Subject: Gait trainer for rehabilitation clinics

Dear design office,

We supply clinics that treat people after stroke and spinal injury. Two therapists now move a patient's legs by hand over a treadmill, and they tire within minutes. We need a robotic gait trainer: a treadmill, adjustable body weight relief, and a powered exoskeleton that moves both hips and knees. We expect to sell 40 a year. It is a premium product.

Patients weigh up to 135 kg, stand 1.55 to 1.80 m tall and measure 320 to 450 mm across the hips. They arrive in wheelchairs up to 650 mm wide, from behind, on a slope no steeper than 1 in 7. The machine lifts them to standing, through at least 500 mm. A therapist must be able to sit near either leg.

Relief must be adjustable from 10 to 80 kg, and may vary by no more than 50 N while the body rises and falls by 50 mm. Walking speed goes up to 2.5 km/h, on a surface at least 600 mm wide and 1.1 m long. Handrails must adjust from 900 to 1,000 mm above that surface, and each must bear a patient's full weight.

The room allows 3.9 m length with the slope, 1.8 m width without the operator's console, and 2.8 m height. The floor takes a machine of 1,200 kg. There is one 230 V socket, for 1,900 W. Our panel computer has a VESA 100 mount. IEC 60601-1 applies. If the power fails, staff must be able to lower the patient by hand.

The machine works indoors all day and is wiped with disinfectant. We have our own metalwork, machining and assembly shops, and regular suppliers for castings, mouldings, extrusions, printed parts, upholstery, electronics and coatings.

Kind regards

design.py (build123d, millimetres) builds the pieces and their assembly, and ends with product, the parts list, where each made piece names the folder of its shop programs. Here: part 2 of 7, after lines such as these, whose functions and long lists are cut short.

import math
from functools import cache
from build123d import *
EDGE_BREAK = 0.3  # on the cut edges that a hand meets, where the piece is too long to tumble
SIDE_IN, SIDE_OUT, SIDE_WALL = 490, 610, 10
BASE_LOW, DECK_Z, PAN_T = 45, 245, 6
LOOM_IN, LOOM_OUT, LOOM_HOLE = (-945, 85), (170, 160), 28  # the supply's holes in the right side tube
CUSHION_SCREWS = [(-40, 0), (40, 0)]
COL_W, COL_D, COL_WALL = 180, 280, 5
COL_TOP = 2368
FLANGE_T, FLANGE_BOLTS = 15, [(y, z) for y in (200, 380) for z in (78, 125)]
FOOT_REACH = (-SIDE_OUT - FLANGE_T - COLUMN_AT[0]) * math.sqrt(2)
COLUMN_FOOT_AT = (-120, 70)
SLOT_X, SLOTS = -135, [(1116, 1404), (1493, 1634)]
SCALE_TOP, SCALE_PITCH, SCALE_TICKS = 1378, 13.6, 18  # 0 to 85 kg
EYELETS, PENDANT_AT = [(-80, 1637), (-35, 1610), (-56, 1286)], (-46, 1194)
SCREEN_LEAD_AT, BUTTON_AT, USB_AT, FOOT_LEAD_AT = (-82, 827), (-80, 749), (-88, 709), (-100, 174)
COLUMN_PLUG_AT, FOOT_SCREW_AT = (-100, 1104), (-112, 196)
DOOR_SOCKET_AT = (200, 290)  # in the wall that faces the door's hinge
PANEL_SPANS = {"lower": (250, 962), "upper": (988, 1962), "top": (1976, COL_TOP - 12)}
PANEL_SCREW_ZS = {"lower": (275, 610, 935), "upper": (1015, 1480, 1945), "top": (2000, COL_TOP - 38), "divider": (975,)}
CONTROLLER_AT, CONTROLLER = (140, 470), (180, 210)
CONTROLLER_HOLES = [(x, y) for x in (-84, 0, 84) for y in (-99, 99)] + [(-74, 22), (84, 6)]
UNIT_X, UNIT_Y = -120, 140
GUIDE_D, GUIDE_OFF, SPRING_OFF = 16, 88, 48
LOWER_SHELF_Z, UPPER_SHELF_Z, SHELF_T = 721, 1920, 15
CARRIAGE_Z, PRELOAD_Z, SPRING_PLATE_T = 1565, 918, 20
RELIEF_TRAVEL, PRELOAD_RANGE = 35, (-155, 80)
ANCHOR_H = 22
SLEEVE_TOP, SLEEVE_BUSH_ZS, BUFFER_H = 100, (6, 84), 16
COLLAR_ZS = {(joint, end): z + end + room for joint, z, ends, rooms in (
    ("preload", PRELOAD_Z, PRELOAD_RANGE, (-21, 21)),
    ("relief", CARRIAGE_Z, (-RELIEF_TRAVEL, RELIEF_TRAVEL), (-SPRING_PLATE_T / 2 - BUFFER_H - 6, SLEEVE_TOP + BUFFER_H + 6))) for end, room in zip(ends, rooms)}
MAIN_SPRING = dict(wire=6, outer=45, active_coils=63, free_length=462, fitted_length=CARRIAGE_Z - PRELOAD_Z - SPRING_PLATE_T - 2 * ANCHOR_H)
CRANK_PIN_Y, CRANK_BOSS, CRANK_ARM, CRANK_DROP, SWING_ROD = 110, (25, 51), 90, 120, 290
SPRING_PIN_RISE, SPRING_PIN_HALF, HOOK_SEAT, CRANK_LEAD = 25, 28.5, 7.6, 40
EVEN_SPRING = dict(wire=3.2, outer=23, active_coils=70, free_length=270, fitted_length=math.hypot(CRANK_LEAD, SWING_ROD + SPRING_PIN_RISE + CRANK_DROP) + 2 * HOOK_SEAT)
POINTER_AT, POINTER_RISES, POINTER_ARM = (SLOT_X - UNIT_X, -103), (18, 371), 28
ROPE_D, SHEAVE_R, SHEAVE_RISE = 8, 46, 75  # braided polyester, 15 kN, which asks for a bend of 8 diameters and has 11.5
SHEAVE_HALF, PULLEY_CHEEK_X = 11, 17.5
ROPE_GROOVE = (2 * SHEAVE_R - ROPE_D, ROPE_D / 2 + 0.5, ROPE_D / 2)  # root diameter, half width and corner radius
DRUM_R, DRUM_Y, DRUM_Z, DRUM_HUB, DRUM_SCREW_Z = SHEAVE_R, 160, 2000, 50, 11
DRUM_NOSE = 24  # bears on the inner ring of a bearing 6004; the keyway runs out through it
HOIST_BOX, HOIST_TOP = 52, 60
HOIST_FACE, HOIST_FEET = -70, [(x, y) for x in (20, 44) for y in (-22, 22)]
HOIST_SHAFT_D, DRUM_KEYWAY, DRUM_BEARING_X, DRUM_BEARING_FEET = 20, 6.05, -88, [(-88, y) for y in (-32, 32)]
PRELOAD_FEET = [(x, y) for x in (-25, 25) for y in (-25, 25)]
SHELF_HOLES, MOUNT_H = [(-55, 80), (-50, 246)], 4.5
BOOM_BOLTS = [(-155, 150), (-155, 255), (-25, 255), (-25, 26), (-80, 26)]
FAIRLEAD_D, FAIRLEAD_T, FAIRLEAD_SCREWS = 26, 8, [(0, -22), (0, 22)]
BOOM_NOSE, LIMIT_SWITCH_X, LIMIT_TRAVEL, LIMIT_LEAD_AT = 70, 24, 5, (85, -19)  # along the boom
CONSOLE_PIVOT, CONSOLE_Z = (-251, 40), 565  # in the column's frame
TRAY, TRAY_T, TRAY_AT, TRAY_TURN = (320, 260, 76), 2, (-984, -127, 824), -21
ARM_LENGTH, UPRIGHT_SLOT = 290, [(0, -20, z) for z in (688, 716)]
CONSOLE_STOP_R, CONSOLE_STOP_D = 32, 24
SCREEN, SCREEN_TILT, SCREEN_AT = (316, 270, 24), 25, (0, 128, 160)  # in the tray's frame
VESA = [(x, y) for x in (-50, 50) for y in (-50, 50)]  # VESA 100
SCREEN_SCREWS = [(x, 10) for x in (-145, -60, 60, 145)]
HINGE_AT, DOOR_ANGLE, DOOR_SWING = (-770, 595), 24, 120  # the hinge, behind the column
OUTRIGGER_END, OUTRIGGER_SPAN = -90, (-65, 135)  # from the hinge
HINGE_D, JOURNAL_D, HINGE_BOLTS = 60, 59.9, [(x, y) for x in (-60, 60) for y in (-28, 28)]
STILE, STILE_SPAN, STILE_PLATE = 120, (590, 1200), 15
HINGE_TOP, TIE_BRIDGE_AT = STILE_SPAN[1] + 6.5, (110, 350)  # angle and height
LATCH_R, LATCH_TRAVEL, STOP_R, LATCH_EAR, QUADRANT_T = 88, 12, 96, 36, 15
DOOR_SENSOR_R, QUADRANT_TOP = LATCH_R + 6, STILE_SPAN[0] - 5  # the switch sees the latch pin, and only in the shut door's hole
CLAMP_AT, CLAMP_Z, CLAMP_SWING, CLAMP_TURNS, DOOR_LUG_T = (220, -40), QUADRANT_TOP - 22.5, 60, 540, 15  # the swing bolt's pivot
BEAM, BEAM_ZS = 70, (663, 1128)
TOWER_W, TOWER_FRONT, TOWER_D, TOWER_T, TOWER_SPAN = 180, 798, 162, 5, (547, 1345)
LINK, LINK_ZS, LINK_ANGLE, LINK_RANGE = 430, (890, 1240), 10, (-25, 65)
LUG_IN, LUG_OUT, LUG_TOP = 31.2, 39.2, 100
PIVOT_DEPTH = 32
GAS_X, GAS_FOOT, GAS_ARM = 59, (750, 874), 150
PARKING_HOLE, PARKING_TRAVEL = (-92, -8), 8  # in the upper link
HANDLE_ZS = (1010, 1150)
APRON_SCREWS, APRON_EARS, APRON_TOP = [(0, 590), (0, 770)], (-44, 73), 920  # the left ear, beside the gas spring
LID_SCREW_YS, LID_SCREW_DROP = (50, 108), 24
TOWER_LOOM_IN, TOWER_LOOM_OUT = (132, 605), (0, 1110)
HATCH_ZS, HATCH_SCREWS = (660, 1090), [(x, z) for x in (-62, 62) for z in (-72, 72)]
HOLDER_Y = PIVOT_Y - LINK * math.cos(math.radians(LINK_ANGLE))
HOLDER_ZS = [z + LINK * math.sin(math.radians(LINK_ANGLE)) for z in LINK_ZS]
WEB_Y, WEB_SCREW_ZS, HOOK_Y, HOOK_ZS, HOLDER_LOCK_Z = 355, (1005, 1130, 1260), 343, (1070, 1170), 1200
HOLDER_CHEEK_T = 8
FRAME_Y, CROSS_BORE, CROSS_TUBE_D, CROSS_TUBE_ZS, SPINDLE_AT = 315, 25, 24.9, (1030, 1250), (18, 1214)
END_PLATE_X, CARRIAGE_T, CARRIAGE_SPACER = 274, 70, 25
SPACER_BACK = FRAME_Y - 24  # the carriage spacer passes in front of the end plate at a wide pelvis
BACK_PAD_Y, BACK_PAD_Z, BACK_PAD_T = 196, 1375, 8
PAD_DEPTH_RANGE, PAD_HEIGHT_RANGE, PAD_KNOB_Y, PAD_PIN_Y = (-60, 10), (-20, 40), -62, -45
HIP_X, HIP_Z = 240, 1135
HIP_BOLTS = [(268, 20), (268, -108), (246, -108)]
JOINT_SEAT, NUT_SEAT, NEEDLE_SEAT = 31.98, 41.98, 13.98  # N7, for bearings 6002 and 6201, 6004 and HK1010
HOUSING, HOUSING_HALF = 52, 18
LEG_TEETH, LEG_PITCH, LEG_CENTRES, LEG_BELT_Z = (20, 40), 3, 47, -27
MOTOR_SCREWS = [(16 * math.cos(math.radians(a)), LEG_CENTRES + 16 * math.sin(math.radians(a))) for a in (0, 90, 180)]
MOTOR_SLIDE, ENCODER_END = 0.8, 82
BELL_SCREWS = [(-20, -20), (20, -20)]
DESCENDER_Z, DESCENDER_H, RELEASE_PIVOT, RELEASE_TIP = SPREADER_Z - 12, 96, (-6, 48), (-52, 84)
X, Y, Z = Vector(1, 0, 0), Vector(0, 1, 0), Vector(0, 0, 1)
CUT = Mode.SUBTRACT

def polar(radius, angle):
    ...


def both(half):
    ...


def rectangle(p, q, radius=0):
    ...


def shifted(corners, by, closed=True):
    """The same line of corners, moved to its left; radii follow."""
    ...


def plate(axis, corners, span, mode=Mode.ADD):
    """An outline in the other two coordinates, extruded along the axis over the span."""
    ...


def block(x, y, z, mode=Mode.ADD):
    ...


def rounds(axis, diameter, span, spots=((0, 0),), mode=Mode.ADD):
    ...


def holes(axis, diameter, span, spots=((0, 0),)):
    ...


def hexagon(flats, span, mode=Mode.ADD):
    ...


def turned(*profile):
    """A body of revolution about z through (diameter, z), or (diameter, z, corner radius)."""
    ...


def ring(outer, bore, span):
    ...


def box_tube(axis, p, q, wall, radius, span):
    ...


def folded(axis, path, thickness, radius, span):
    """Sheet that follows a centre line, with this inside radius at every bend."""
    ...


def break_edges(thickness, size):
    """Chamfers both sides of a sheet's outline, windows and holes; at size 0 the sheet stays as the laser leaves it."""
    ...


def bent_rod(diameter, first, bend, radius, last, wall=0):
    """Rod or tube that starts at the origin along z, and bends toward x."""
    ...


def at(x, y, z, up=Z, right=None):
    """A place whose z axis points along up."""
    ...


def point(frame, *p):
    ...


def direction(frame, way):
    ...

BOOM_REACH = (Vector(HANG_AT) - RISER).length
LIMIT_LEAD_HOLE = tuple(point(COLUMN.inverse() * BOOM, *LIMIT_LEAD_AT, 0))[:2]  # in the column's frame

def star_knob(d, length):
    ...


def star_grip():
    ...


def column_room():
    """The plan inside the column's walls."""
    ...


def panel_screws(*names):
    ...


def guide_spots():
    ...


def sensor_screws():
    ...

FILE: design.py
def scale_ticks():
    """The relief's kilograms, and the ends and middle of the carriage's travel."""
    levels = [SCALE_TOP - k * SCALE_PITCH for k in range(SCALE_TICKS)] + [CARRIAGE_Z - 2 + POINTER_RISES[0] + k * RELIEF_TRAVEL for k in (-1, 0, 1)]
    return [((SLOT_X + 14, 0, z), (SLOT_X + 30, 0, z)) for z in levels]


@cache
def make_column_shell(edge=EDGE_BREAK):
    with BuildPart() as piece:
        half = COL_WALL / 2
        folded("Z", [(FOOT_REACH - COL_WALL, half), (half - COL_W, half), (half - COL_W, COL_D - half), (0, COL_D - half)], COL_WALL, 15, (BASE_LOW, COL_TOP))
        block((0, FOOT_REACH), (0, COL_WALL), (DECK_Z, COL_TOP), CUT)
        block((FOOT_REACH - COL_D, 0), (COL_D - COL_WALL, COL_D), (BASE_LOW, DECK_Z + 1), CUT)
        for span in SLOTS:
            plate("Y", rectangle((SLOT_X - 4, SLOT_X + 4), span, 4), (0, COL_WALL), CUT)
        holes("Y", 16, (0, COL_WALL), [SCREEN_LEAD_AT, FOOT_LEAD_AT])
        holes("Y", 19.5, (0, COL_WALL), [BUTTON_AT, USB_AT, COLUMN_PLUG_AT])
        holes("Y", 4, (0, COL_WALL), [FOOT_SCREW_AT])
        holes("Y", 5, (0, COL_WALL), EYELETS)
        holes("X", 25, (-COL_W, COL_WALL - COL_W), [DOOR_SOCKET_AT])
        holes("X", 3, (-COL_W, COL_WALL - COL_W), [(CONTROLLER_AT[0] + y, CONTROLLER_AT[1] + z) for y, z in CONTROLLER_HOLES] + sensor_screws())
        with Locations(*[(Vector(a) + Vector(b)) / 2 for a, b in scale_ticks()]):
            Box(16, 0.6, 0.6, mode=CUT)
        break_edges(COL_WALL, edge)
    return piece.part


@cache
def make_column_frame():
    with BuildPart() as piece:
        block((-COL_WALL, 0), (COL_WALL, COL_D - COL_WALL), (DECK_Z + 1, COL_TOP))
        for span in ((DECK_Z + 35, UPPER_SHELF_Z - 10), (UPPER_SHELF_Z + SHELF_T + 10, COL_TOP - 28)):
            plate("X", rectangle((29, COL_D - 29), span, 8), (-COL_WALL, 0), CUT)
        holes("X", 4, (-COL_WALL, 0), panel_screws(*PANEL_SCREW_ZS))
    return piece.part


@cache
def make_column_flange(edge=EDGE_BREAK):
    with BuildPart() as piece:
        block((-FLANGE_T, 0), (22, 436), (BASE_LOW, DECK_Z))
        holes("X", 13.5, (-FLANGE_T, 0), FLANGE_BOLTS)
        holes("X", 44, (-FLANGE_T, 0), [LOOM_OUT])
        break_edges(FLANGE_T, edge)
    return piece.part


@cache
def make_column_sole():
    with BuildPart() as piece:
        near, _, _, far = column_room()
        plate("Z", [near, (FOOT_REACH - near[1], near[1]), (FOOT_REACH - far[1], far[1]), far], (0, SHELF_T))
        holes("Z", 16, (0, SHELF_T), [COLUMN_FOOT_AT])
    return piece.part


@cache
def make_foot_top():
    with BuildPart() as piece:
        plate("Z", [(-COL_WALL, COL_WALL), (FOOT_REACH - COL_WALL, COL_WALL), (-COL_WALL, FOOT_REACH + COL_WALL)], (-5, 0))
    return piece.part


@cache
def make_lower_shelf():
    with BuildPart() as piece:
        plate("Z", column_room(), (0, SHELF_T))
        holes("Z", 9, (0, SHELF_T), guide_spots())
        holes("Z", 26, (0, SHELF_T), [(UNIT_X, UNIT_Y)])
        holes("Z", 40, (0, SHELF_T), SHELF_HOLES)
        holes("Z", 6.6, (0, SHELF_T), [(UNIT_X + x, UNIT_Y + y) for x, y in PRELOAD_FEET])
    return piece.part


@cache
def make_upper_shelf():
    with BuildPart() as piece:
        plate("Z", column_room(), (0, SHELF_T))
        holes("Z", GUIDE_D + 0.1, (0, SHELF_T), guide_spots())
        holes("Z", 30, (0, SHELF_T), [(UNIT_X, UNIT_Y - SHEAVE_R), SHELF_HOLES[1]])
        plate("Z", rectangle((UNIT_X - 28, UNIT_X + 32), (DRUM_Y + DRUM_R - 14, DRUM_Y + DRUM_R + 6), 6), (0, SHELF_T), CUT)  # the rope wanders along the drum
        holes("Z", 6.6, (0, SHELF_T), [(HOIST_FACE + x, DRUM_Y + y) for x, y in DRUM_BEARING_FEET])
        holes("Z", 9, (0, SHELF_T), [(HOIST_FACE + x, DRUM_Y + y) for x, y in HOIST_FEET])
    return piece.part


@cache
def make_column_head():
    with BuildPart() as piece:
        plate("Z", column_room(), (-20, 0))
        holes("Z", 20, (-20, 0), guide_spots() + [(UNIT_X, UNIT_Y - SHEAVE_R)])
        holes("Z", 12, (-20, 0), BOOM_BOLTS)
        holes("Z", 20, (-20, 0), [LIMIT_LEAD_HOLE])
    return piece.part


def panel(name):
    plate("X", rectangle((12, COL_D - 12), PANEL_SPANS[name], 3), (0, 3))
    holes("X", 5, (0, 3), panel_screws(name))


@cache
def make_lower_panel():
    with BuildPart() as piece:
        panel("lower")
    return piece.part


@cache
def make_upper_panel():
    with BuildPart() as piece:
        panel("upper")
    return piece.part


@cache
def make_top_panel():
    with BuildPart() as piece:
        panel("top")
    return piece.part


@cache
def make_panel_divider():
    with BuildPart() as piece:
        plate("X", rectangle((2, COL_D - 2), (PANEL_SPANS["lower"][1] + 2, PANEL_SPANS["upper"][0] - 2), 2), (0, 4))
        holes("X", 4.5, (0, 4), panel_screws("divider"))
    return piece.part


@cache
def make_boom_foot():
    with BuildPart() as piece:
        plate("Z", rectangle((-COL_W, 0), (0, COL_D), 20), (0, 12))
        holes("Z", 13, (0, 12), BOOM_BOLTS)
        holes("Z", 20, (0, 12), [(UNIT_X, UNIT_Y - SHEAVE_R), LIMIT_LEAD_HOLE])
    return piece.part


@cache
def make_boom():
    with BuildPart() as piece:
        box_tube("X", both(40), both(60), 8, 12, (-50, BOOM_REACH + BOOM_NOSE))
        holes("Y", 12.1, both(40), [(SHEAVE_R, 0), (BOOM_REACH - SHEAVE_R, 0)])
        holes("Z", FAIRLEAD_D, (-60, 0), [(0, 0), (BOOM_REACH, 0)])
        holes("Z", 4, (-60, 0), [(BOOM_REACH + x, y) for x, y in FAIRLEAD_SCREWS])
        holes("Z", 12, (-60, 0), [(BOOM_REACH + LIMIT_SWITCH_X, 0)])
        holes("Z", 18, (-60, 0), [LIMIT_LEAD_AT])
    return piece.part


@cache
def make_boom_plug():
    with BuildPart() as piece:
        plate("Z", rectangle(both(40), both(60), 12), (0, 5))
        plate("Z", rectangle(both(32), both(52), 4), (-18, 0))
    return piece.part


@cache
def make_fairlead():
    with BuildPart() as piece:
        neck = FAIRLEAD_D - 0.2
        turned((14, -7), (neck - 1, -7), (neck, -6.5), (neck, 0), (68, 0), (68, FAIRLEAD_T), (30, FAIRLEAD_T), (23, 6.5), (18, 3.5), (14, -3))  # a trumpet mouth
        holes("Z", 4.5, (0, FAIRLEAD_T), FAIRLEAD_SCREWS)
        holes("Z", 12.5, (0, FAIRLEAD_T), [(LIMIT_SWITCH_X, 0)])
    return piece.part


@cache
def make_limit_switch():
    with BuildPart() as piece:
        rounds("Z", 12, (-16, 26))
        hexagon(17, (0, 4))
        holes("Z", 5.06, (-16, -2))
    return piece.part


@cache
def make_limit_plunger():
    with BuildPart() as piece:
        turned((0, -23), (5, -23, 1.5), (5, -8), (0, -8))
    return piece.part


@cache
def make_sheave():
    with BuildPart() as piece:
        (root, flank, nose), rim = ROPE_GROOVE, 2 * SHEAVE_R + ROPE_D
        half = [(root, flank, nose), (rim, flank), (rim, SHEAVE_HALF), (33, SHEAVE_HALF), (JOINT_SEAT, SHEAVE_HALF - 0.5), (JOINT_SEAT, 1), (27, 1)]
        turned(*[(d, -z, *radius) for d, z, *radius in half[::-1]], *half)  # runs on two bearings 6201
    return piece.part


@cache
def make_sheave_spacer():
    with BuildPart() as piece:
        ring(18, 12.2, (SHEAVE_HALF, 31.9))
    return piece.part


@cache
def make_sheave_shim():
    with BuildPart() as piece:
        ring(18, 12.1, both(1))
    return piece.part


@cache
def make_pulley_spacer():
    with BuildPart() as piece:
        ring(18, 12.2, (SHEAVE_HALF, PULLEY_CHEEK_X - 2.6))
    return piece.part


@cache
def make_eyelet():
    with BuildPart() as piece:
        turned((0, -8), (5, -8), (5, 0), (12, 0), (9.6, 4.2), (0, 4.2))
        with Locations(at(0, 0, 11, Y)):
            Torus(7.8, 2.1)
    return piece.part


@cache
def make_descender():
    with BuildPart() as piece:
        plate("Y", rectangle(both(25), (20, DESCENDER_H), 12), both(13))
        plate("X", [(-13, 22), (-13, -13, 12), (13, -13, 12), (13, 22)], both(9.8))
        holes("X", 12.2, both(10))
        holes("Y", 10.1, (-13, 0), [RELEASE_PIVOT])
    return piece.part


@cache
def make_descender_lever():
    with BuildPart() as piece:
        (x, z), (p, q) = RELEASE_PIVOT, RELEASE_TIP
        plate("Y", [(x + 2, z - 16, 10), (x + 16, z + 2, 10), (p - 1, q + 9, 5), (p - 9, q - 1, 5)], (-18, -13.2))
        rounds("Y", 10, (-13.2, -0.1), [RELEASE_PIVOT])
    return piece.part


@cache
def make_rope_striker():
    with BuildPart() as piece:
        turned((ROPE_D + 0.5, 0), (64, 0), (64, 4), (14, 4), (13, 12), (ROPE_D + 0.5, 12))  # trips the top limit, however the spreader is turned
    return piece.part


@cache
def make_pendant():
    with BuildPart() as piece:
        plate("Y", [(24, 72, 10), (-24, 72, 10), (-24, -56, 14), (-11, -72, 6), (11, -72, 6), (24, -56, 14)], (-20, 0))
        fillet(piece.edges().group_by(Axis.Y)[0], 4)
        for x, z in [(x, z) for x in (-10, 10) for z in (52, 30, -14)]:
            plate("Y", rectangle((x - 7, x + 7), (z - 7, z + 7), 4), (-21.5, -20))
        rounds("Z", 12, (-92, -72), [(0, -10)])
        for z in (-78, -84):  # the ribs of the lead's sleeve
            rounds("Z", 15, (z - 3, z), [(0, -10)])
    return piece.part


@cache
def make_power_button():
    with BuildPart() as piece:
        panel_fitting()
        rounds("Z", 14, (2, 3.5))
    return piece.part


@cache
def make_usb_socket():
    with BuildPart() as piece:
        panel_fitting()
        block(both(6.3), both(2.6), (-8, 2), CUT)  # USB-A
    return piece.part


@cache
def make_usb_stick():
    with BuildPart() as piece:
        block(both(6.3), (-2, 7), both(2.6))
        plate("Y", rectangle(both(9), both(5), 2), (-26, -2))
        rounds("Z", 4, (-52, 0), [(0, -20)])
        plate("Z", rectangle(both(10), (-25, -15), 3), (-130, -52))
    return piece.part


def panel_fitting():
    turned((0, -28), (19, -28), (19, 0), (23, 0), (22, 2), (0, 2))


@cache
def make_panel_nut():
    with BuildPart() as piece:
        ring(23, 19, (0, 4))
    return piece.part


@cache
def make_column_plug():
    with BuildPart() as piece:
        turned((0, -7), (18.5, -7), (19.6, -6), (19.6, 0), (24, 0), (21, 2.5), (0, 2.5))
    return piece.part


@cache
def make_small_gland():
    with BuildPart() as piece:
        hexagon(19, (0, 5))
        turned((0, -8), (16, -8), (16, 8), (19, 8), (19, 18), (14, 22), (0, 22))
        holes("Z", 12, (-8, 12))
        holes("Z", 9, (12, 22))
    return piece.part


@cache
def make_door_socket():
    with BuildPart() as piece:
        hexagon(29, (0, 6))
        turned((0, -8), (25, -8), (25, 8), (23, 8), (23, 20), (0, 20))
    return piece.part


@cache
def make_controller_board():
    with BuildPart() as piece:
        plate("Z", rectangle(both(CONTROLLER[0] / 2), both(CONTROLLER[1] / 2)), (0, 1.6))
        holes("Z", 3.2, (0, 1.6), CONTROLLER_HOLES)
    return piece.part


@cache
def make_standoff():
    with BuildPart() as piece:
        hexagon(5.5, (0, 6))
        rounds("Z", 3, (-5, 0))
        holes("Z", 3, (1, 6))
    return piece.part


# ---------------------------------------------------------------- weight relief and hoist
@cache
def make_guide_rod():
    with BuildPart() as piece:
        rounds("Z", GUIDE_D, (0, UPPER_SHELF_Z - LOWER_SHELF_Z))
        holes("Z", 8, (0, 22))
        levels = [z - LOWER_SHELF_Z - SHELF_T for z in COLLAR_ZS.values()][1:]  # the lowest collar lies on the shelf; the others' screws enter the rod
        holes("X", 6.1, (5.4, GUIDE_D), [(0, z) for z in levels])
        with Locations(*[at(5.4, 0, z, -X) for z in levels]):
            Cone(3.05, 0, 1.83, align=(Align.CENTER, Align.CENTER, Align.MIN), mode=CUT)
    return piece.part


def spring_plate(guide_bore):
    half = SPRING_PLATE_T / 2
    plate("Z", rectangle(both(25), both(110), 4), both(half))
    holes("Z", guide_bore, both(half), [(0, y) for y in both(GUIDE_OFF)])
    holes("Z", 10, both(half), [(0, y) for y in both(SPRING_OFF)])
    holes("Z", 5.1, both(half), [POINTER_AT])


@cache
def make_top_plate():
    with BuildPart() as piece:
        spring_plate(30)
    return piece.part


@cache
def make_crank_boss():
    with BuildPart() as piece:
        rounds("X", 20, CRANK_BOSS)
        holes("X", 8, (CRANK_BOSS[1] - 14, CRANK_BOSS[1]))
    return piece.part


@cache
def make_bottom_plate():
    with BuildPart() as piece:
        spring_plate(24.03)
        holes("Z", 21.95, both(SPRING_PLATE_T / 2))
    return piece.part


@cache
def make_pulley_cheek():
    with BuildPart() as piece:
        plate("X", [(-30, 0), (30, 0), (14, SHEAVE_RISE + 18, 12), (-14, SHEAVE_RISE + 18, 12)], both(2.5))
        holes("X", 12.1, both(2.5), [(0, SHEAVE_RISE)])
    return piece.part


@cache
def make_guide_bush():
    with BuildPart() as piece:
        ring(24, GUIDE_D + 0.04, both(15))
    return piece.part


@cache
def make_guide_sleeve():
    with BuildPart() as piece:
        half = SPRING_PLATE_T / 2
        turned((25, -half), (29, -half), (30.06, 1 - half), (30.06, half), (32, half), (32, SLEEVE_TOP), (25, SLEEVE_TOP), (24.03, SLEEVE_TOP - 0.5), (24.03, 0.5 - half))  # two bushes, well apart, take the compensator's moment
    return piece.part


@cache
def make_guide_collar():
    with BuildPart() as piece:
        turned((GUIDE_D + 0.05, -6), (32, -6), (32, 11), (25, 11), (25, 5), (GUIDE_D + 0.05, 5))  # its rim stops the plate and spares the ball bush
        holes("X", 6, (0, 16))
    return piece.part


@cache
def make_relief_buffer():
    with BuildPart() as piece:
        ring(32, GUIDE_D + 0.5, (0, BUFFER_H))
    return piece.part


@cache
def make_spring_anchor():
    with BuildPart() as piece:
        turned((0, -18), (8, -18), (10, -17), (10, -3), (7.6, -3), (7.6, 0), (16, 0), (16, ANCHOR_H + 11), (14, ANCHOR_H + 12), (0, ANCHOR_H + 12))
        holes("X", 9, both(8), [(0, ANCHOR_H + 0.7)])  # for the spring's hook
    return piece.part


def coil(spring):
    """A tension spring: its coils as a plain tube, with a hook at each end."""
    wire, length = spring["wire"], spring["fitted_length"]
    mean = spring["outer"] - wire
    ring(mean + wire, mean - wire, (mean - wire / 2, length - mean + wire / 2))
    for end, way in ((0, -1), (length, 1)):
        middle = end - way * mean / 2
        revolve(at(mean / 2, 0, middle) * Face(Wire.make_circle(wire / 2)), Axis((0, 0, middle), -Y * way), 270)
        rounds("Y", 0.9 * wire, (-wire, mean / 2), [(0, end - way * mean)])
    block(both(mean), both(mean), (0, length), Mode.INTERSECT)  # the length runs to the middle of each hook's wire


@cache
def make_main_spring():
    with BuildPart() as piece:
        coil(MAIN_SPRING)
    return piece.part


@cache
def make_compensating_spring():
    with BuildPart() as piece:
        coil(EVEN_SPRING)
    return piece.part


@cache
def make_travel_pointer():
    with BuildPart() as piece:
        bent_rod(5, POINTER_RISES[0] + 4, 90, 8, POINTER_ARM)
    return piece.part


@cache
def make_load_pointer():
    with BuildPart() as piece:
        bent_rod(5, POINTER_RISES[1] + 4, 90, 8, POINTER_ARM)
    return piece.part


@cache
def make_bell_crank():
    with BuildPart() as piece:
        pin, low = CRANK_ARM - CRANK_LEAD, -CRANK_DROP - 15
        plate("X", [(-14, 14, 13), (-14, -14, 13), (CRANK_ARM - 21, -14, 10), (pin - 21, low, 14), (pin + 11, low, 14), (CRANK_ARM + 21, 14, 14)], both(5))
        holes("X", NEEDLE_SEAT, both(5))
        holes("X", 8, both(5), [(CRANK_ARM, 0)])
        holes("X", 14.1, both(5), [(pin, -CRANK_DROP)])
    return piece.part


@cache
def make_swing_rod():
    with BuildPart() as piece:
        plate("X", rectangle(both(14), (-14, SWING_ROD + 14), 14), both(5))
        holes("X", NEEDLE_SEAT, both(5), [(0, 0), (0, SWING_ROD)])
    return piece.part


@cache
def make_rod_lug():
    with BuildPart() as piece:
        top = UPPER_SHELF_Z - CARRIAGE_Z - SWING_ROD
        plate("X", [(-15, -15, 14), (15, -15, 14), (15, top), (-15, top)], both(5))
        holes("X", 8, both(5))
        holes("X", 14.1, both(5), [(0, SPRING_PIN_RISE)])
    return piece.part


def spring_pin():
    """A groove at each end takes a spring's hook."""
    half = [(14, SPRING_PIN_HALF - 2.25), (12, SPRING_PIN_HALF - 2.25), (12, SPRING_PIN_HALF + 2.25), (14, SPRING_PIN_HALF + 2.25), (14, SPRING_PIN_HALF + 6), (0, SPRING_PIN_HALF + 6)]
    turned(*[(d, -z) for d, z in half[::-1]], *half)


@cache
def make_lug_pin():
    with BuildPart() as piece:
        spring_pin()
    return piece.part


@cache
def make_crank_pin():
    with BuildPart() as piece:
        spring_pin()
    return piece.part


@cache
def make_preload_motor():
    with BuildPart() as piece:
        plate("Z", rectangle(both(35), both(35), 6), (-55, 0))
        rounds("X", 50, (35, 108), [(10, -29)])
        plate("Y", rectangle(both(28), (-50, -8), 4), (35, 62))  # limit switches and potentiometer
        holes("Z", 20.1, (-55, 0))
        holes("Z", 6, (-12, 0), PRELOAD_FEET)
    return piece.part


@cache
def make_preload_output():
    with BuildPart() as piece:
        ring(20, 12.02, (-56, 0))
        block((0, 7.8), both(2), (-56, 0), CUT)
    return piece.part


@cache
def make_preload_screw():
    with BuildPart() as piece:
        turned((0, -69), (10, -69), (10, -54), (12, -54), (12, 0), (16, 0), (16, 315), (0, 315))
        block((0, 7.5), both(2), (-40, -10))  # key DIN 6885, 4 x 4 x 30
    return piece.part


@cache
def make_preload_nut():
    with BuildPart() as piece:
        turned((16.1, -20), (22, -20), (22, 10), (34, 10), (34, 16), (16.1, 16))
    return piece.part


@cache
def make_hoist_motor():
    with BuildPart() as piece:
        low = UPPER_SHELF_Z + SHELF_T - DRUM_Z
        plate("X", rectangle(both(HOIST_BOX), (low, HOIST_TOP), 6), (0, 56))
        rounds("Z", 56, (HOIST_TOP, HOIST_TOP + 150), [(28, 14)])
        rounds("Z", 64, (HOIST_TOP + 150, HOIST_TOP + 190), [(28, 14)])  # brake
        plate("Y", rectangle((5, 51), both(32), 4), (-HOIST_BOX - 45, -HOIST_BOX))  # limit switches and potentiometer
        holes("X", HOIST_SHAFT_D + 0.1, (0, 45))
        holes("Z", 8, (low, low + 16), HOIST_FEET)
    return piece.part


@cache
def make_hoist_shaft():
    with BuildPart() as piece:
        rounds("X", HOIST_SHAFT_D, (DRUM_BEARING_X - 5, 44.9))
        block((-62, -6), (0, HOIST_SHAFT_D / 2 + 2.5), both(3))  # key DIN 6885, 6 x 6 x 56
    return piece.part


@cache
def make_hoist_drum():
    with BuildPart() as piece:
        core, rim, bore = 2 * DRUM_R - ROPE_D, 2 * DRUM_R + 3 * ROPE_D, HOIST_SHAFT_D + 0.02
        turned((bore, 0), (DRUM_HUB, 0), (DRUM_HUB, 24), (rim, 24), (rim, 28), (core, 28), (core, 72), (rim, 72), (rim, 76), (DRUM_NOSE, 76), (DRUM_NOSE, 78), (bore, 78))
        block((0, HOIST_SHAFT_D / 2 + 2.8), both(DRUM_KEYWAY / 2), (0, 78), CUT)
        holes("Y", 6, both(DRUM_HUB / 2), [(0, DRUM_SCREW_Z)])
        holes("Z", 10, (24, 28), [(-DRUM_R - 1.5, 0)])  # after three dead turns the rope passes here, and its sewn eye lies on a shoulder screw in the hub
    return piece.part


@cache
def make_drum_bearing_block():
    with BuildPart() as piece:
        low = UPPER_SHELF_Z + SHELF_T - DRUM_Z
        plate("X", [(-40, low), (40, low), (40, low + 28, 10), (26, 30, 22), (-26, 30, 22), (-40, low + 28, 10)], both(8))
        holes("X", 36, both(8))
        holes("X", NUT_SEAT, (-4, 8))
        lead_in(NUT_SEAT, "X", (8,))
        holes("Z", 6, (low, low + 20), [(0, y) for _, y in DRUM_BEARING_FEET])
    return piece.part


# ---------------------------------------------------------------- console
CONSOLE_SWING = 4 * math.degrees(math.asin((CONSOLE_STOP_D - 6) / 4 / CONSOLE_STOP_R))  # a 6 mm pin meets each side of a hole


def hinge_block(length):
    plate("Z", [(-24, -20, 19), (length, -20), (length, 20), (-24, 20, 19)], (0, 50))


@cache
def make_console_bracket():
    with BuildPart() as piece:
        hinge_block(-COL_W - CONSOLE_PIVOT[0])
        holes("Z", 28, (0, 28))  # for the lock nut
        holes("Z", 12.5, (28, 50))
        holes("Z", 5.98, (37, 50), [polar(CONSOLE_STOP_R, -CONSOLE_SWING / 2)])
    return piece.part


@cache
def make_console_knuckle():
    with BuildPart() as piece:
        hinge_block(58)
        holes("Z", 12.5, (0, 50))
        holes("Z", CONSOLE_STOP_D, (0, 50), [(CONSOLE_STOP_R, 0)])
    return piece.part


@cache
def make_friction_washer():
    with BuildPart() as piece:
        ring(36, 13, (0, 3))
    return piece.part


def upright_slot(radius):
    (_, _, low), (_, _, high) = UPRIGHT_SLOT
    return rectangle(both(radius), (low - radius, high + radius), radius)


@cache
def make_console_upright():
    with BuildPart() as piece:
        box_tube("Z", both(20), both(20), 3, 5, (CONSOLE_Z + 103, TRAY_AT[2] + TRAY[2]))
        plate("Y", upright_slot(7), (-20, 0), CUT)
    return piece.part


@cache
def make_upright_grommet():
    with BuildPart() as piece:
        for radius, span in ((10, (-22, -20)), (7, (-20, -17)), (7.8, (-17, -15.5))):
            plate("Y", upright_slot(radius), span)
    return piece.part


@cache
def make_console_arm():
    with BuildPart() as piece:
        box_tube("Y", both(20), (0, 40), 3, 5, (-ARM_LENGTH, 28))
    return piece.part


@cache
def make_arm_plug():
    with BuildPart() as piece:
        plate("Z", rectangle(both(20), both(20), 5), (0, 4))
        plate("Z", rectangle(both(17), both(17), 2), (-12, 0))
    return piece.part


@cache
def make_tray_body(edge=EDGE_BREAK):
    with BuildPart() as piece:
        half = (TRAY[0] - TRAY_T) / 2
        folded("Y", [(-half, TRAY[2] - TRAY_T), (-half, TRAY_T / 2), (half, TRAY_T / 2), (half, TRAY[2] - TRAY_T)], TRAY_T, 2, (0, TRAY[1]))
        break_edges(TRAY_T, edge)
    return piece.part


@cache
def make_tray_shelf(edge=EDGE_BREAK):
    with BuildPart() as piece:
        block(both(TRAY[0] / 2 - TRAY_T), (0, TRAY[1]), (0, TRAY_T))
        for x in both(70):
            plate("Z", rectangle((x - 3, x + 3), (25, TRAY[1] - 40), 3), (0, TRAY_T), CUT)
        break_edges(TRAY_T, edge)
    return piece.part


@cache
def make_tray_top(edge=EDGE_BREAK):
    with BuildPart() as piece:
        plate("Z", rectangle(both(TRAY[0] / 2), (0, TRAY[1]), 1), (-TRAY_T, 0))
        break_edges(TRAY_T, edge)
    return piece.part


@cache
def make_tray_back(edge=EDGE_BREAK):
    with BuildPart() as piece:
        plate("Y", rectangle(both(TRAY[0] / 2), (0, TRAY[2]), 4), (0, TRAY_T))
        break_edges(TRAY_T, edge)
    return piece.part


@cache
def make_tray_front(edge=EDGE_BREAK):
    with BuildPart() as piece:
        plate("Y", rectangle(both(TRAY[0] / 2), (TRAY[2] - 23, TRAY[2] + 1), 1), (-TRAY_T, 0))
        block(both(153.5), (-TRAY_T, 0), (TRAY[2] - 18.5, TRAY[2] - 3.5), CUT)  # the keyboard's slot
        break_edges(TRAY_T, edge)
    return piece.part


@cache
def make_keyboard():
    with BuildPart() as piece:
        plate("Z", rectangle(both(153), (0, 150), 4), (0, 14))
    return piece.part

@cache
def make_screen_stand():
    with BuildPart() as piece:
        face = screen_place()
        top, low = point(face, 0, 70, -1.5), point(face, 0, -85, -1.5)
        folded("X", [(top.Y, top.Z), (low.Y, low.Z), (low.Y, TRAY[2])], 3, 4, both(65))
        with Locations(face), Locations(*VESA):
            Cylinder(2.25, 8, mode=CUT)
    return piece.part


def screen_place():
    return Pos(*SCREEN_AT) * Rot(SCREEN_TILT, 0, 0)


@cache
def make_screen():
    with BuildPart() as piece:
        plate("Z", rectangle(both(SCREEN[0] / 2), both(SCREEN[1] / 2), 5), (0, SCREEN[2]))
        block(both(SCREEN[0] / 2 - 18), both(SCREEN[1] / 2 - 20), (SCREEN[2] - 2, SCREEN[2]), CUT)
        holes("Z", 4, (0, 8), VESA)
        holes("Y", 3, (-SCREEN[1] / 2, 9 - SCREEN[1] / 2), SCREEN_SCREWS)
    return piece.part


@cache
def make_screen_glass():
    with BuildPart() as piece:
        block(both(SCREEN[0] / 2 - 18), both(SCREEN[1] / 2 - 20), (SCREEN[2] - 2, SCREEN[2] - 0.5))
    return piece.part


# ---------------------------------------------------------------- door and parallelogram
STOP_ANGLE = math.degrees(math.asin((LATCH_EAR / 2 + 6) / STOP_R))
BEAM_LENGTH = (-TOWER_W / 2 - HINGE_AT[0]) / math.cos(math.radians(DOOR_ANGLE))


def stop_spots():
    """For the open door, and for the swing bolt when it is laid aside."""
    return [polar(STOP_R, 180 + DOOR_SWING + STOP_ANGLE), tuple(point(Pos(*CLAMP_AT) * Rot(0, 0, -CLAMP_SWING), 12, 30, 0))[:2]]


@cache
def make_hinge_flange():
    with BuildPart() as piece:
        plate("Z", rectangle(both(80), both(48), 10), (0, 15))
        holes("Z", 11, (0, 15), HINGE_BOLTS)
    return piece.part


@cache
def make_outrigger():
    with BuildPart() as piece:
        box_tube("X", OUTRIGGER_SPAN, (BASE_LOW, DECK_Z), SIDE_WALL, 15, (OUTRIGGER_END, -SIDE_OUT - HINGE_AT[0]))  # carries the door's hinge
        holes("Z", 10, (DECK_Z - SIDE_WALL, DECK_Z), HINGE_BOLTS)
    return piece.part


@cache
def make_outrigger_plug():
    with BuildPart() as piece:
        rim = rectangle(OUTRIGGER_SPAN, (BASE_LOW, DECK_Z), 15)
        plate("X", rim, (OUTRIGGER_END - 5, OUTRIGGER_END))
        plate("X", shifted(rim, SIDE_WALL), (OUTRIGGER_END, OUTRIGGER_END + 20))
        plate("X", shifted(rim, SIDE_WALL + 3), (OUTRIGGER_END, OUTRIGGER_END + 20), CUT)
    return piece.part


@cache
def make_hinge_post():
    with BuildPart() as piece:
        rounds("Z", HINGE_D, (DECK_Z + 15, QUADRANT_TOP))
        rounds("Z", JOURNAL_D, (QUADRANT_TOP, HINGE_TOP))  # ground, and left bare and greased
        holes("Z", 12, (HINGE_TOP - 30, HINGE_TOP))
    return piece.part


@cache
def make_tie_bridge():
    with BuildPart() as piece:
        plate("Y", [(0, -18), (14, -18, 5), (14, 18, 5), (0, 18), (0, 10), (8, 10, 2), (8, -10, 2), (0, -10)], both(2.5))
    return piece.part


@cache
def make_latch_quadrant(edge=EDGE_BREAK):
    with BuildPart() as piece:
        rim = -DOOR_SENSOR_R - 18.5
        (x, y), land = CLAMP_AT, -DOOR_LUG_T / 2
        arm = [(105, y - 24, 30), (x + 50, y - 24, 10), (x + 50, y + 2, 10), (x + 25, land, 4), (75, land, 20)]  # the shut door is drawn against its edge
        plate("Z", [(44, 48, 30), (rim, 48, 12), (rim, -55, 50), (-55, -112, 50), (55, -112, 30), *arm], (-QUADRANT_T, 0))
        holes("Z", 12.1, (-QUADRANT_T, 0), [CLAMP_AT])
        holes("Z", HINGE_D + 0.4, (-QUADRANT_T, 0))
        holes("Z", 10.3, (-QUADRANT_T, 0), [polar(LATCH_R, 180), polar(LATCH_R, 180 + DOOR_SWING)])
        holes("Z", 11.97, (-QUADRANT_T, 0), stop_spots())
        holes("X", 8, (rim, -LATCH_R), [(0, -QUADRANT_T / 2)])
        break_edges(QUADRANT_T, edge)
    return piece.part


@cache
def make_hinge_cap():
    with BuildPart() as piece:
        ring(86, 13, (0, 8))
    return piece.part


@cache
def make_hinge_bush():
    with BuildPart() as piece:
        turned((HINGE_D + 0.04, -15), (70, -15), (70, 0), (85, 0), (85, 5), (HINGE_D + 0.04, 5))  # the bore as pressed in
    return piece.part


@cache
def make_door_stile():
    with BuildPart() as piece:
        box_tube("Z", both(STILE / 2), both(STILE / 2), 6, 9, (STILE_SPAN[0] + STILE_PLATE, STILE_SPAN[1] - STILE_PLATE))
    return piece.part


@cache
def make_stile_top():
    with BuildPart() as piece:
        plate("Z", rectangle(both(STILE / 2), both(STILE / 2), 9), (0, STILE_PLATE))
        holes("Z", 69.94, (0, STILE_PLATE))
    return piece.part


@cache
def make_latch_ear():
    with BuildPart() as piece:
        plate("Z", [(-STILE / 2, LATCH_EAR / 2), (-112, LATCH_EAR / 2, 4), (-112, -LATCH_EAR / 2, 4), (-STILE / 2, -LATCH_EAR / 2)], (0, STILE_PLATE))
        holes("Z", 16, (0, STILE_PLATE), [(-LATCH_R, 0)])
    return piece.part


@cache
def make_door_lug():
    with BuildPart() as piece:
        x, top = CLAMP_AT[0], BEAM_ZS[0] - (BEAM / 2 - 8) * math.sqrt(2) - 8
        plate("Y", [(x - 60, top), (x - 22, CLAMP_Z - 20, 8), (x + 14, CLAMP_Z - 20, 4), (x + 14, top)], both(DOOR_LUG_T / 2))
        plate("Y", rectangle((x - 6, x + 30), [CLAMP_Z + z for z in both(6.5)], 6), both(DOOR_LUG_T), CUT)
    return piece.part


@cache
def make_swing_bolt():
    with BuildPart() as piece:
        rounds("Y", 12, (0, 80))
        rounds("Z", 25, both(7))
        holes("Z", 12.06, both(7))
    return piece.part


@cache
def make_star_nut():
    with BuildPart() as piece:
        rounds("Z", 24, (0, 12))
        star_grip()
        holes("Z", 12, (0, 24))
    return piece.part


def plunger_body(thread, pin, length):
    rounds("Z", thread, (-length, 0))
    hexagon(thread + 3, (0, 6))
    holes("Z", pin + 0.06, (-length, 6))


def plunger_pin(knob, pin, reach):
    turned((0, -reach), (pin - 1, -reach), (pin, 0.5 - reach), (pin, 6), (0.6 * knob, 6), (0.6 * knob, 14), (knob, 17), (knob, 24, 3), (0, 24))


@cache
def make_latch_body():
    with BuildPart() as piece:
        plunger_body(16, 10, 19)
    return piece.part


@cache
def make_latch_pin():
    with BuildPart() as piece:
        plunger_pin(32, 10, 31)
    return piece.part


@cache
def make_parking_body():
    with BuildPart() as piece:
        plunger_body(12, 6, 8)
    return piece.part


@cache
def make_parking_pin():
    with BuildPart() as piece:
        plunger_pin(25, 6, 16)
    return piece.part


@cache
def make_door_beam():
    with BuildPart() as piece:
        box_tube("X", both(BEAM / 2), both(BEAM / 2), 5, 8, (STILE / 2, BEAM_LENGTH + BEAM))
        split(bisect_by=Plane((BEAM_LENGTH, 0, 0), z_dir=direction(Rot(-45, 0, 0) * Rot(0, 0, -DOOR_ANGLE), X)), keep=Keep.BOTTOM)
    return piece.part


def beam_mitre():
    """The beam stands on a corner, so its slanted end is a compound cut."""
    angle = math.degrees(math.atan(math.tan(math.radians(DOOR_ANGLE)) / math.sqrt(2)))
    return {"mitre": angle, "bevel": -angle}


def window_span():
    """The edges of a link's window, from its pivot; the lower window's are the parallelogram's stops, and the upper is open above."""
    return tuple((math.copysign(20, a) + PIVOT_DEPTH * math.sin(math.radians(a))) / math.cos(math.radians(a)) for a in LINK_RANGE)


@cache
def make_tower_shell(edge=EDGE_BREAK):
    with BuildPart() as piece:
        half = (TOWER_W - TOWER_T) / 2
        folded("Z", [(-half, TOWER_D), (-half, TOWER_T / 2), (half, TOWER_T / 2), (half, TOWER_D)], TOWER_T, 8, TOWER_SPAN)
        for z in LINK_ZS:
            block(both(LUG_OUT), (0, TOWER_T), [z + rise for rise in window_span()], CUT)
        holes("Y", 5, (0, TOWER_T), APRON_SCREWS)
        holes("X", 5, (0, TOWER_W), [(95, z) for z in HANDLE_ZS])
        holes("X", 26, both(TOWER_W), [(PIVOT_DEPTH, z) for z in LINK_ZS])
        holes("X", 5.5, both(TOWER_W), [(y, z - way * LID_SCREW_DROP) for y in LID_SCREW_YS for z, way in zip(TOWER_SPAN, SIDES)])
        holes("X", 25, (-TOWER_W, 0), [TOWER_LOOM_IN])
        holes("Y", 25, (0, TOWER_T), [TOWER_LOOM_OUT])
        break_edges(TOWER_T, edge)
    return piece.part


@cache
def make_tower_plug():
    with BuildPart() as piece:
        turned((0, 0), (23.6, 0), (23.6, -9), (25, -9), (26.8, -5.1), (25.8, -5.1), (25.8, 0), (30, 0), (28, 1.5), (0, 1.5))
        with Locations((0, 0, -5)), PolarLocations(12, 6):
            Box(6, 6, 10, mode=CUT)
    return piece.part


@cache
def make_gland():
    with BuildPart() as piece:
        hexagon(29, (0, 6))
        turned((0, -8), (25, -8), (25, 10), (29, 10), (29, 20), (22, 26), (0, 26))
        holes("Z", 20, (-8, 10))
        holes("Z", 14.2, (10, 26))
    return piece.part


@cache
def make_tie_mount(side):
    with BuildPart() as piece:
        block(both(side / 2), both(side / 2), (0, 1.5))
        block(both(5), both(3), (1.5, MOUNT_H))
        block(both(2.6), both(3), (1.5, 3.3), CUT)
    return piece.part


@cache
def make_door_sensor():
    with BuildPart() as piece:
        rounds("Z", 8, (-35, 0))
        hexagon(13, (-22.5, -18.5))
    return piece.part


@cache
def make_travel_sensor():
    with BuildPart() as piece:
        block((0, 26), both(15), both(6))
        holes("X", 3.3, (0, 26), [(y, 0) for y in both(11)])
        holes("X", 6, (20, 26), [(y, 0) for y in both(11)])
    return piece.part


@cache
def make_tower_back(edge=EDGE_BREAK):
    with BuildPart() as piece:
        wall = (TOWER_D - TOWER_T, TOWER_D)
        block(both(TOWER_W / 2 - TOWER_T), wall, TOWER_SPAN)
        for level in HATCH_ZS:  # a hand hole at each gland
            plate("Y", rectangle(both(55), (level - 65, level + 65), 20), wall, CUT)
            holes("Y", 4, wall, [(x, level + z) for x, z in HATCH_SCREWS])
        break_edges(TOWER_T, edge)
    return piece.part


@cache
def make_tower_hatch():
    with BuildPart() as piece:
        plate("Y", rectangle(both(70), both(80), 8), (0, 2))
        holes("Y", 4.5, (0, 2), HATCH_SCREWS)
    return piece.part


@cache
def make_tower_lid():
    with BuildPart() as piece:
        half = TOWER_W / 2 - 2
        plate("Z", [(-half, 2, 11), (half, 2, 11), (half, TOWER_D - 2), (-half, TOWER_D - 2)], (0, 4))
        plate("Z", rectangle(both(LUG_OUT), (-10, 34), 6), (0, 4), CUT)  # leaves a finger's room behind the raised link
    return piece.part


@cache
def make_lid_lug():
    with BuildPart() as piece:
        plate("X", rectangle((LID_SCREW_YS[0] - 10, LID_SCREW_YS[1] + 7), (-LID_SCREW_DROP - 9, 0), 2), both(3))
        holes("X", 5, both(3), [(y, -LID_SCREW_DROP) for y in LID_SCREW_YS])
    return piece.part


@cache
def make_tower_apron():
    with BuildPart() as piece:
        half, low = TOWER_W / 2 - 4, TOWER_SPAN[0]
        ears = [sorted(span) for span in zip(both(half), APRON_EARS)]  # rounded cheeks beside the lower pivot
        plate("X", [(0, low), (0, 848), (-36, 818, 20), (-36, low, 6)], both(half))
        for span in ears:
            plate("X", [(0, 790), (0, APRON_TOP), (-36, APRON_TOP, 34), (-36, 790)], span)
        plate("X", [(0, low + 3), (0, 844), (-33, 816.5, 17), (-33, low + 3, 3)], both(half - 3), CUT)
        for left, right in ears:
            plate("X", [(0, 790), (0, APRON_TOP - 3), (-33, APRON_TOP - 3, 31), (-33, 790)], (left + 3, right - 3), CUT)
        rounds("Y", 18, (-34, 0), APRON_SCREWS)
        holes("Y", 12, (-36, -5), APRON_SCREWS)
        holes("Y", 5.5, (-5, 0), APRON_SCREWS)
    return piece.part


@cache
def make_door_handle():
    with BuildPart() as piece:
        folded("Y", [(0, HANDLE_ZS[0]), (40, HANDLE_ZS[0]), (40, HANDLE_ZS[1]), (0, HANDLE_ZS[1])], 14, 8, both(9))
        holes("X", 5.5, (0, 50), [(0, z) for z in HANDLE_ZS])
        holes("X", 10, (10, 50), [(0, z) for z in HANDLE_ZS])
    return piece.part


def parking_spot():
    """Where the link's parking hole lies with the orthosis right up."""
    return tuple(point(Rot(-LINK_RANGE[1], 0, 0), 0, *PARKING_HOLE))[1:]


@cache
def make_link_lug():
    with BuildPart() as piece:
        low, _ = window_span()
        plate("X", [(-PIVOT_DEPTH - 30, low, 6), (26, low, 4), (26, LUG_TOP, 4), (-PIVOT_DEPTH - 30, LUG_TOP, 16)], both(4))
        holes("X", 16.1, both(4))
        holes("X", 12, both(4), [parking_spot()])
    return piece.part


@cache
def make_gas_spring_lug():
    with BuildPart() as piece:
        plate("X", [(-12, -12, 11), (TOWER_FRONT - GAS_FOOT[0], -24), (TOWER_FRONT - GAS_FOOT[0], 18), (-12, 12, 11)], (0, 12))
        holes("X", 6, (0, 12))
    return piece.part


@cache
def make_link():
    with BuildPart() as piece:
        box_tube("Y", both(30), both(20), 4, 6, (-LINK - 22, 16))
        holes("X", 17.97, both(30), [(0, 0), (-LINK, 0)])
        holes("X", 16.2, both(30), [(-GAS_ARM, 0)])
        holes("X", 6.3, (-30, 0), [PARKING_HOLE])
    return piece.part


@cache
def make_link_bush():
    with BuildPart() as piece:
        turned((16.05, -11), (18, -11), (18, 0), (24, 0), (24, 1), (16.05, 1))
    return piece.part


@cache
def make_pivot_shim():
    with BuildPart() as piece:
        ring(22, 16.1, (0, 1.5))
    return piece.part


@cache
def make_gas_spring_stud():
    with BuildPart() as piece:
        top = GAS_X - 36
        turned((0, -38), (10, -38), (10, -60), (15, -60), (16, -59.5), (16, 0), (22, 0), (22, top - 1), (20, top), (6, top), (6, top - 15), (0, top - 15))
    return piece.part


GAS_SPRING_EYES_L = 504  # length extended, between the eyes' middles
GAS_SPRING_EYES_STROKE = 200  # stroke
GAS_SPRING_EYES_ROD = 10  # rod diameter
GAS_SPRING_EYES_TUBE = 22  # tube diameter
GAS_SPRING_EYES_BODY = 253  # tube length
GAS_SPRING_EYES_PIN = 8.1  # hole in the eye
GAS_SPRING_EYES_EYE = 16  # eye's outer diameter
GAS_SPRING_EYES_T = 10  # eye's thickness
GAS_SPRING_EYES_END = 24  # eye's middle to its shoulder


def gas_spring_eyes_helper(x, way):
    with BuildPart() as eye:  # a flat eye at x, its neck pointing along way
        Cylinder(GAS_SPRING_EYES_EYE / 2, GAS_SPRING_EYES_T)
        with Locations((way * (GAS_SPRING_EYES_END - 3) / 2, 0, 0)):
            Box(GAS_SPRING_EYES_END - 3, 0.8 * GAS_SPRING_EYES_EYE, GAS_SPRING_EYES_T)
        with Locations(Location((way * (GAS_SPRING_EYES_END - 1.5), 0, 0), (0, 90, 0))):
            Cylinder(0.45 * GAS_SPRING_EYES_EYE, 3)  # the round shoulder
        Cylinder(GAS_SPRING_EYES_PIN / 2, GAS_SPRING_EYES_T, mode=Mode.SUBTRACT)
    return eye.part.moved(Location((x, 0, 0)))


def make_gas_spring_eyes_tube():
    with BuildPart() as tube:
        with Locations(Location((GAS_SPRING_EYES_END, 0, 0), (0, 90, 0))):
            Cylinder(GAS_SPRING_EYES_TUBE / 2, GAS_SPRING_EYES_BODY, align=(Align.CENTER, Align.CENTER, Align.MIN))
        fillet(tube.faces().sort_by(Axis.X)[0].edges(), 0.2 * GAS_SPRING_EYES_TUBE)
        fillet(tube.faces().sort_by(Axis.X)[-1].edges(), 0.1 * GAS_SPRING_EYES_TUBE)
        with Locations(Location((GAS_SPRING_EYES_END + GAS_SPRING_EYES_BODY - 0.6 * GAS_SPRING_EYES_TUBE, 0, 0), (0, 90, 0))):
            Torus(GAS_SPRING_EYES_TUBE / 2 + 0.6, 1.2, mode=Mode.SUBTRACT)  # the groove rolled in to hold the rod's guide
        with Locations(Location((GAS_SPRING_EYES_END + GAS_SPRING_EYES_BODY, 0, 0), (0, 90, 0))):
            Cylinder(GAS_SPRING_EYES_ROD / 2 + 0.1, GAS_SPRING_EYES_BODY - 6, align=(Align.CENTER, Align.CENTER, Align.MAX), mode=Mode.SUBTRACT)
        add(gas_spring_eyes_helper(0, 1))
    return tube.part


def make_gas_spring_eyes_rod():
    with BuildPart() as rod:
        with Locations(Location((GAS_SPRING_EYES_L - GAS_SPRING_EYES_END, 0, 0), (0, 90, 0))):
            Cylinder(GAS_SPRING_EYES_ROD / 2, GAS_SPRING_EYES_L - 2 * GAS_SPRING_EYES_END - 8 - GAS_SPRING_EYES_STROKE, align=(Align.CENTER, Align.CENTER, Align.MAX))  # its inner end stops short of the tube's end when pushed in
        add(gas_spring_eyes_helper(GAS_SPRING_EYES_L, -1))
    return rod.part


@cache
def make_holder_cheek(edge=EDGE_BREAK):
    with BuildPart() as piece:
        low, high, sides = HOLDER_ZS[0] - 26, HOLDER_ZS[1] + 26, both(HOLDER_CHEEK_T / 2)
        plate("X", [(HOOK_Y - 14, low, 4), (HOLDER_Y + 24, low, 22), (HOLDER_Y + 24, high, 22), (HOOK_Y - 14, high, 4)], sides)
        for z in HOOK_ZS:
            plate("X", [(HOOK_Y - 5.15, z - 5, 5), (HOOK_Y + 5.15, z - 5, 5), (HOOK_Y + 5.15, z + 26, 5), (HOOK_Y - 15, z + 26), (HOOK_Y - 15, z + 14), (HOOK_Y - 5.15, z + 14, 2)], sides, CUT)
        holes("X", 16.1, sides, [(HOLDER_Y, z) for z in HOLDER_ZS])
        holes("X", 6.6, sides, [(WEB_Y + 6, z) for z in WEB_SCREW_ZS])
        break_edges(HOLDER_CHEEK_T, edge)
    return piece.part


@cache
def make_holder_web():
    with BuildPart() as piece:
        block(both(LUG_IN), (0, 12), (HOLDER_ZS[0] - 20, HOLDER_ZS[1] + 20))
        for side in (-1, 1):
            holes("X", 6, (side * 14, side * LUG_IN), [(6, z) for z in WEB_SCREW_ZS])
        holes("Y", 9, (0, 12), [(0, HOLDER_LOCK_Z)])
    return piece.part


# ---------------------------------------------------------------- pelvis frame, y from the cross tubes
FRAME_SPAN = (CROSS_TUBE_ZS[0] - 24, CROSS_TUBE_ZS[1] + 24)
TUBE_SPOTS = [(0, z) for z in CROSS_TUBE_ZS]
FRAME_BACK = [(20, FRAME_SPAN[0], 6), (20, SPINDLE_AT[1] - 42, 20), (SPINDLE_AT[0] + 18, SPINDLE_AT[1] - 16, 16), (SPINDLE_AT[0] + 18, SPINDLE_AT[1] + 16, 16), (20, FRAME_SPAN[1], 8)]  # the spindle lies a finger's room behind the hip cover


@cache
def make_back_support():
    with BuildPart() as piece:
        rear, (low, high) = WEB_Y - FRAME_Y, FRAME_SPAN
        plate("X", [(-22, low, 4), (rear, low, 4), (rear, high, 4), (PAD_KNOB_Y - 14, high, 4), (PAD_KNOB_Y - 14, high - 26, 6), (-22, high - 42, 12)], both(30))
        plate("X", rectangle((-12, 14), (1058, 1180), 10), both(30), CUT)
        holes("X", CROSS_BORE, both(30), TUBE_SPOTS)
        holes("X", 9.98, both(30), [(HOOK_Y - FRAME_Y, z) for z in HOOK_ZS])
        for end, tube in zip(FRAME_SPAN, CROSS_TUBE_ZS):
            holes("Z", 6, (end, tube))
        holes("Y", 8, (rear - 20, rear), [(0, HOLDER_LOCK_Z)])
        holes("Z", 8, (high - 22, high), [(0, PAD_KNOB_Y)])
        holes("Z", 7.98, (high - 16, high), [(0, PAD_PIN_Y)])
    return piece.part


@cache
def make_cross_tube():
    with BuildPart() as piece:
        ring(CROSS_TUBE_D, CROSS_BORE - 8, both(END_PLATE_X + 12))
    return piece.part


@cache
def make_width_collar():
    with BuildPart() as piece:
        ring(40, CROSS_BORE, both(6))
        holes("X", 6, (0, 20))
    return piece.part


@cache
def make_tube_plug():
    with BuildPart() as piece:
        turned((0, -10), (17.06, -10), (17.06, 0), (CROSS_TUBE_D, 0), (CROSS_TUBE_D - 2, 2), (0, 2))
    return piece.part


@cache
def make_end_plate():
    with BuildPart() as piece:
        plate("X", [*FRAME_BACK, *[(-20, z, 6) for z in FRAME_SPAN[::-1]]], both(6))
        holes("X", CROSS_BORE, both(6), TUBE_SPOTS)
        holes("X", 10.05, both(6), [SPINDLE_AT])
        for end, tube in zip(FRAME_SPAN, CROSS_TUBE_ZS):
            holes("Z", 8, (end, tube))
    return piece.part


@cache
def make_hip_carriage():
    with BuildPart() as piece:
        low, high = FRAME_SPAN
        span = both(CARRIAGE_T / 2)
        plate("X", [(-80, low + 8, 8), (-30, low + 8, 10), (-20, low, 4), *FRAME_BACK, (-20, high, 12), (-20, 1168, 10), (-58, 1168, 8), (-58, 1050, 12), (-80, 1040, 8)], span)
        plate("X", rectangle((-48, 10), (1056, 1140), 10), span, CUT)
        holes("X", 27.97, span, TUBE_SPOTS)
        holes("X", 21.95, span, [SPINDLE_AT])
        holes("X", 8, span, [(y - FRAME_Y, HIP_Z + z) for y, z in HIP_BOLTS])
        holes("Z", 8, (low, CROSS_TUBE_ZS[0]))
    return piece.part


@cache
def make_carriage_spacer():
    with BuildPart() as piece:
        (rear, high), (_, low), (front, _) = HIP_BOLTS
        plate("X", [(front - 10, low - 11, 8), (SPACER_BACK, low - 11, 6), (SPACER_BACK, high + 12, 6), (rear - 11, high + 12, 8), (rear - 11, low + 20, 12), (front - 10, low + 11, 8)], both(CARRIAGE_SPACER / 2))
        plate("X", rectangle((rear - 3, SPACER_BACK - 8), (low + 18, high - 16), 8), both(CARRIAGE_SPACER), CUT)
        holes("X", 9, both(CARRIAGE_SPACER), HIP_BOLTS)
    return piece.part


@cache
def make_carriage_bush():
    with BuildPart() as piece:
        ring(28, CROSS_BORE + 0.04, (-20, 0))
    return piece.part


@cache
def make_width_spindle():
    with BuildPart() as piece:
        turned((0, -172), (12, -172), (12, -5.5), (18, -5.5), (18, -0.1), (10, -0.1), (10, 40), (0, 40))
        holes("Y", 3.98, both(6), [(0, 22.1)])
    return piece.part


@cache
def make_width_nut():
    with BuildPart() as piece:
        ring(22, 12.1, (-30, 0))
    return piece.part


@cache
def make_handwheel():
    with BuildPart() as piece:
        ring(26, 10.04, (0, 34))
        holes("Y", 3.98, both(13), [(0, 10)])
        turned((58, 22, 4), (80, 22, 6), (80, 40, 6), (58, 40, 4))
        with Locations((0, 0, 30)), PolarLocations(21, 3):
            Box(22, 12, 7)
        with Locations((32, 0, 33)):
            Cone(5, 8, 48, align=(Align.CENTER, Align.CENTER, Align.MIN))
    return piece.part


@cache
def make_ball_knob_screw():
    with BuildPart() as piece:
        rounds("Z", 8, (0, 48))
        with Locations((0, 0, 60)):
            Sphere(17)
    return piece.part


@cache
def make_back_pad_bracket():
    with BuildPart() as piece:
        half = BACK_PAD_T / 2
        front, level = BACK_PAD_Y + BACK_PAD_T + half - FRAME_Y, FRAME_SPAN[1] + half
        folded("X", [(WEB_Y - FRAME_Y - PAD_DEPTH_RANGE[1], level), (front, level), (front, 1472)], BACK_PAD_T, 12, both(30))
        plate("Z", rectangle(both(4.25), (PAD_KNOB_Y - PAD_DEPTH_RANGE[1] - 4, PAD_PIN_Y - PAD_DEPTH_RANGE[0] + 4), 4.25), (level - half, level + half), CUT)
        ends = [BACK_PAD_Z + z + travel + math.copysign(4, z) for (z, _), travel in zip(CUSHION_SCREWS, PAD_HEIGHT_RANGE)]
        plate("Y", rectangle(both(4.25), ends, 4.25), (front - half, front + half), CUT)  # the heads of the pad's screws run in it too
    return piece.part


@cache
def make_pad_plate():
    with BuildPart() as piece:
        plate("Z", rectangle(both(55), both(30), 6), (-BACK_PAD_T, 0))
        holes("Z", 8, (-BACK_PAD_T, 0))
        holes("Z", 4.5, (-BACK_PAD_T, 0), CUSHION_SCREWS)
    return piece.part


@cache
def make_pad_knob():
    with BuildPart() as piece:
        star_knob(8, 15)
    return piece.part


# ---------------------------------------------------------------- ball screw actuator
@cache
def make_nut_housing():
    with BuildPart() as piece:
        half, end = HOUSING / 2, HOUSING_HALF
        plate("Z", rectangle(both(half), both(half), 3), both(end))
        plate("Z", [(-half, 0), (half, 0), (half, half), (21, LEG_CENTRES + 21, 18), (-21, LEG_CENTRES + 21, 18), (-half, half)], (-end, 6 - end))
        holes("Z", 36, both(end))
        for way in (-1, 1):
            holes("Z", NUT_SEAT, (way * 6, way * end))
        lead_in(NUT_SEAT, "Z", both(end))
        for width, (x, y) in ((15.1, (0, LEG_CENTRES)), *((3.4, spot) for spot in MOTOR_SCREWS)):  # slots: the motor slides to tension the belt
            plate("Z", rectangle((x - width / 2, x + width / 2), (y - width / 2 - MOTOR_SLIDE, y + width / 2 + MOTOR_SLIDE), width / 2), both(end), CUT)
        holes("Z", 4, (-end, 13 - end), BELL_SCREWS)
        holes("X", 8, both(half))
    return piece.part
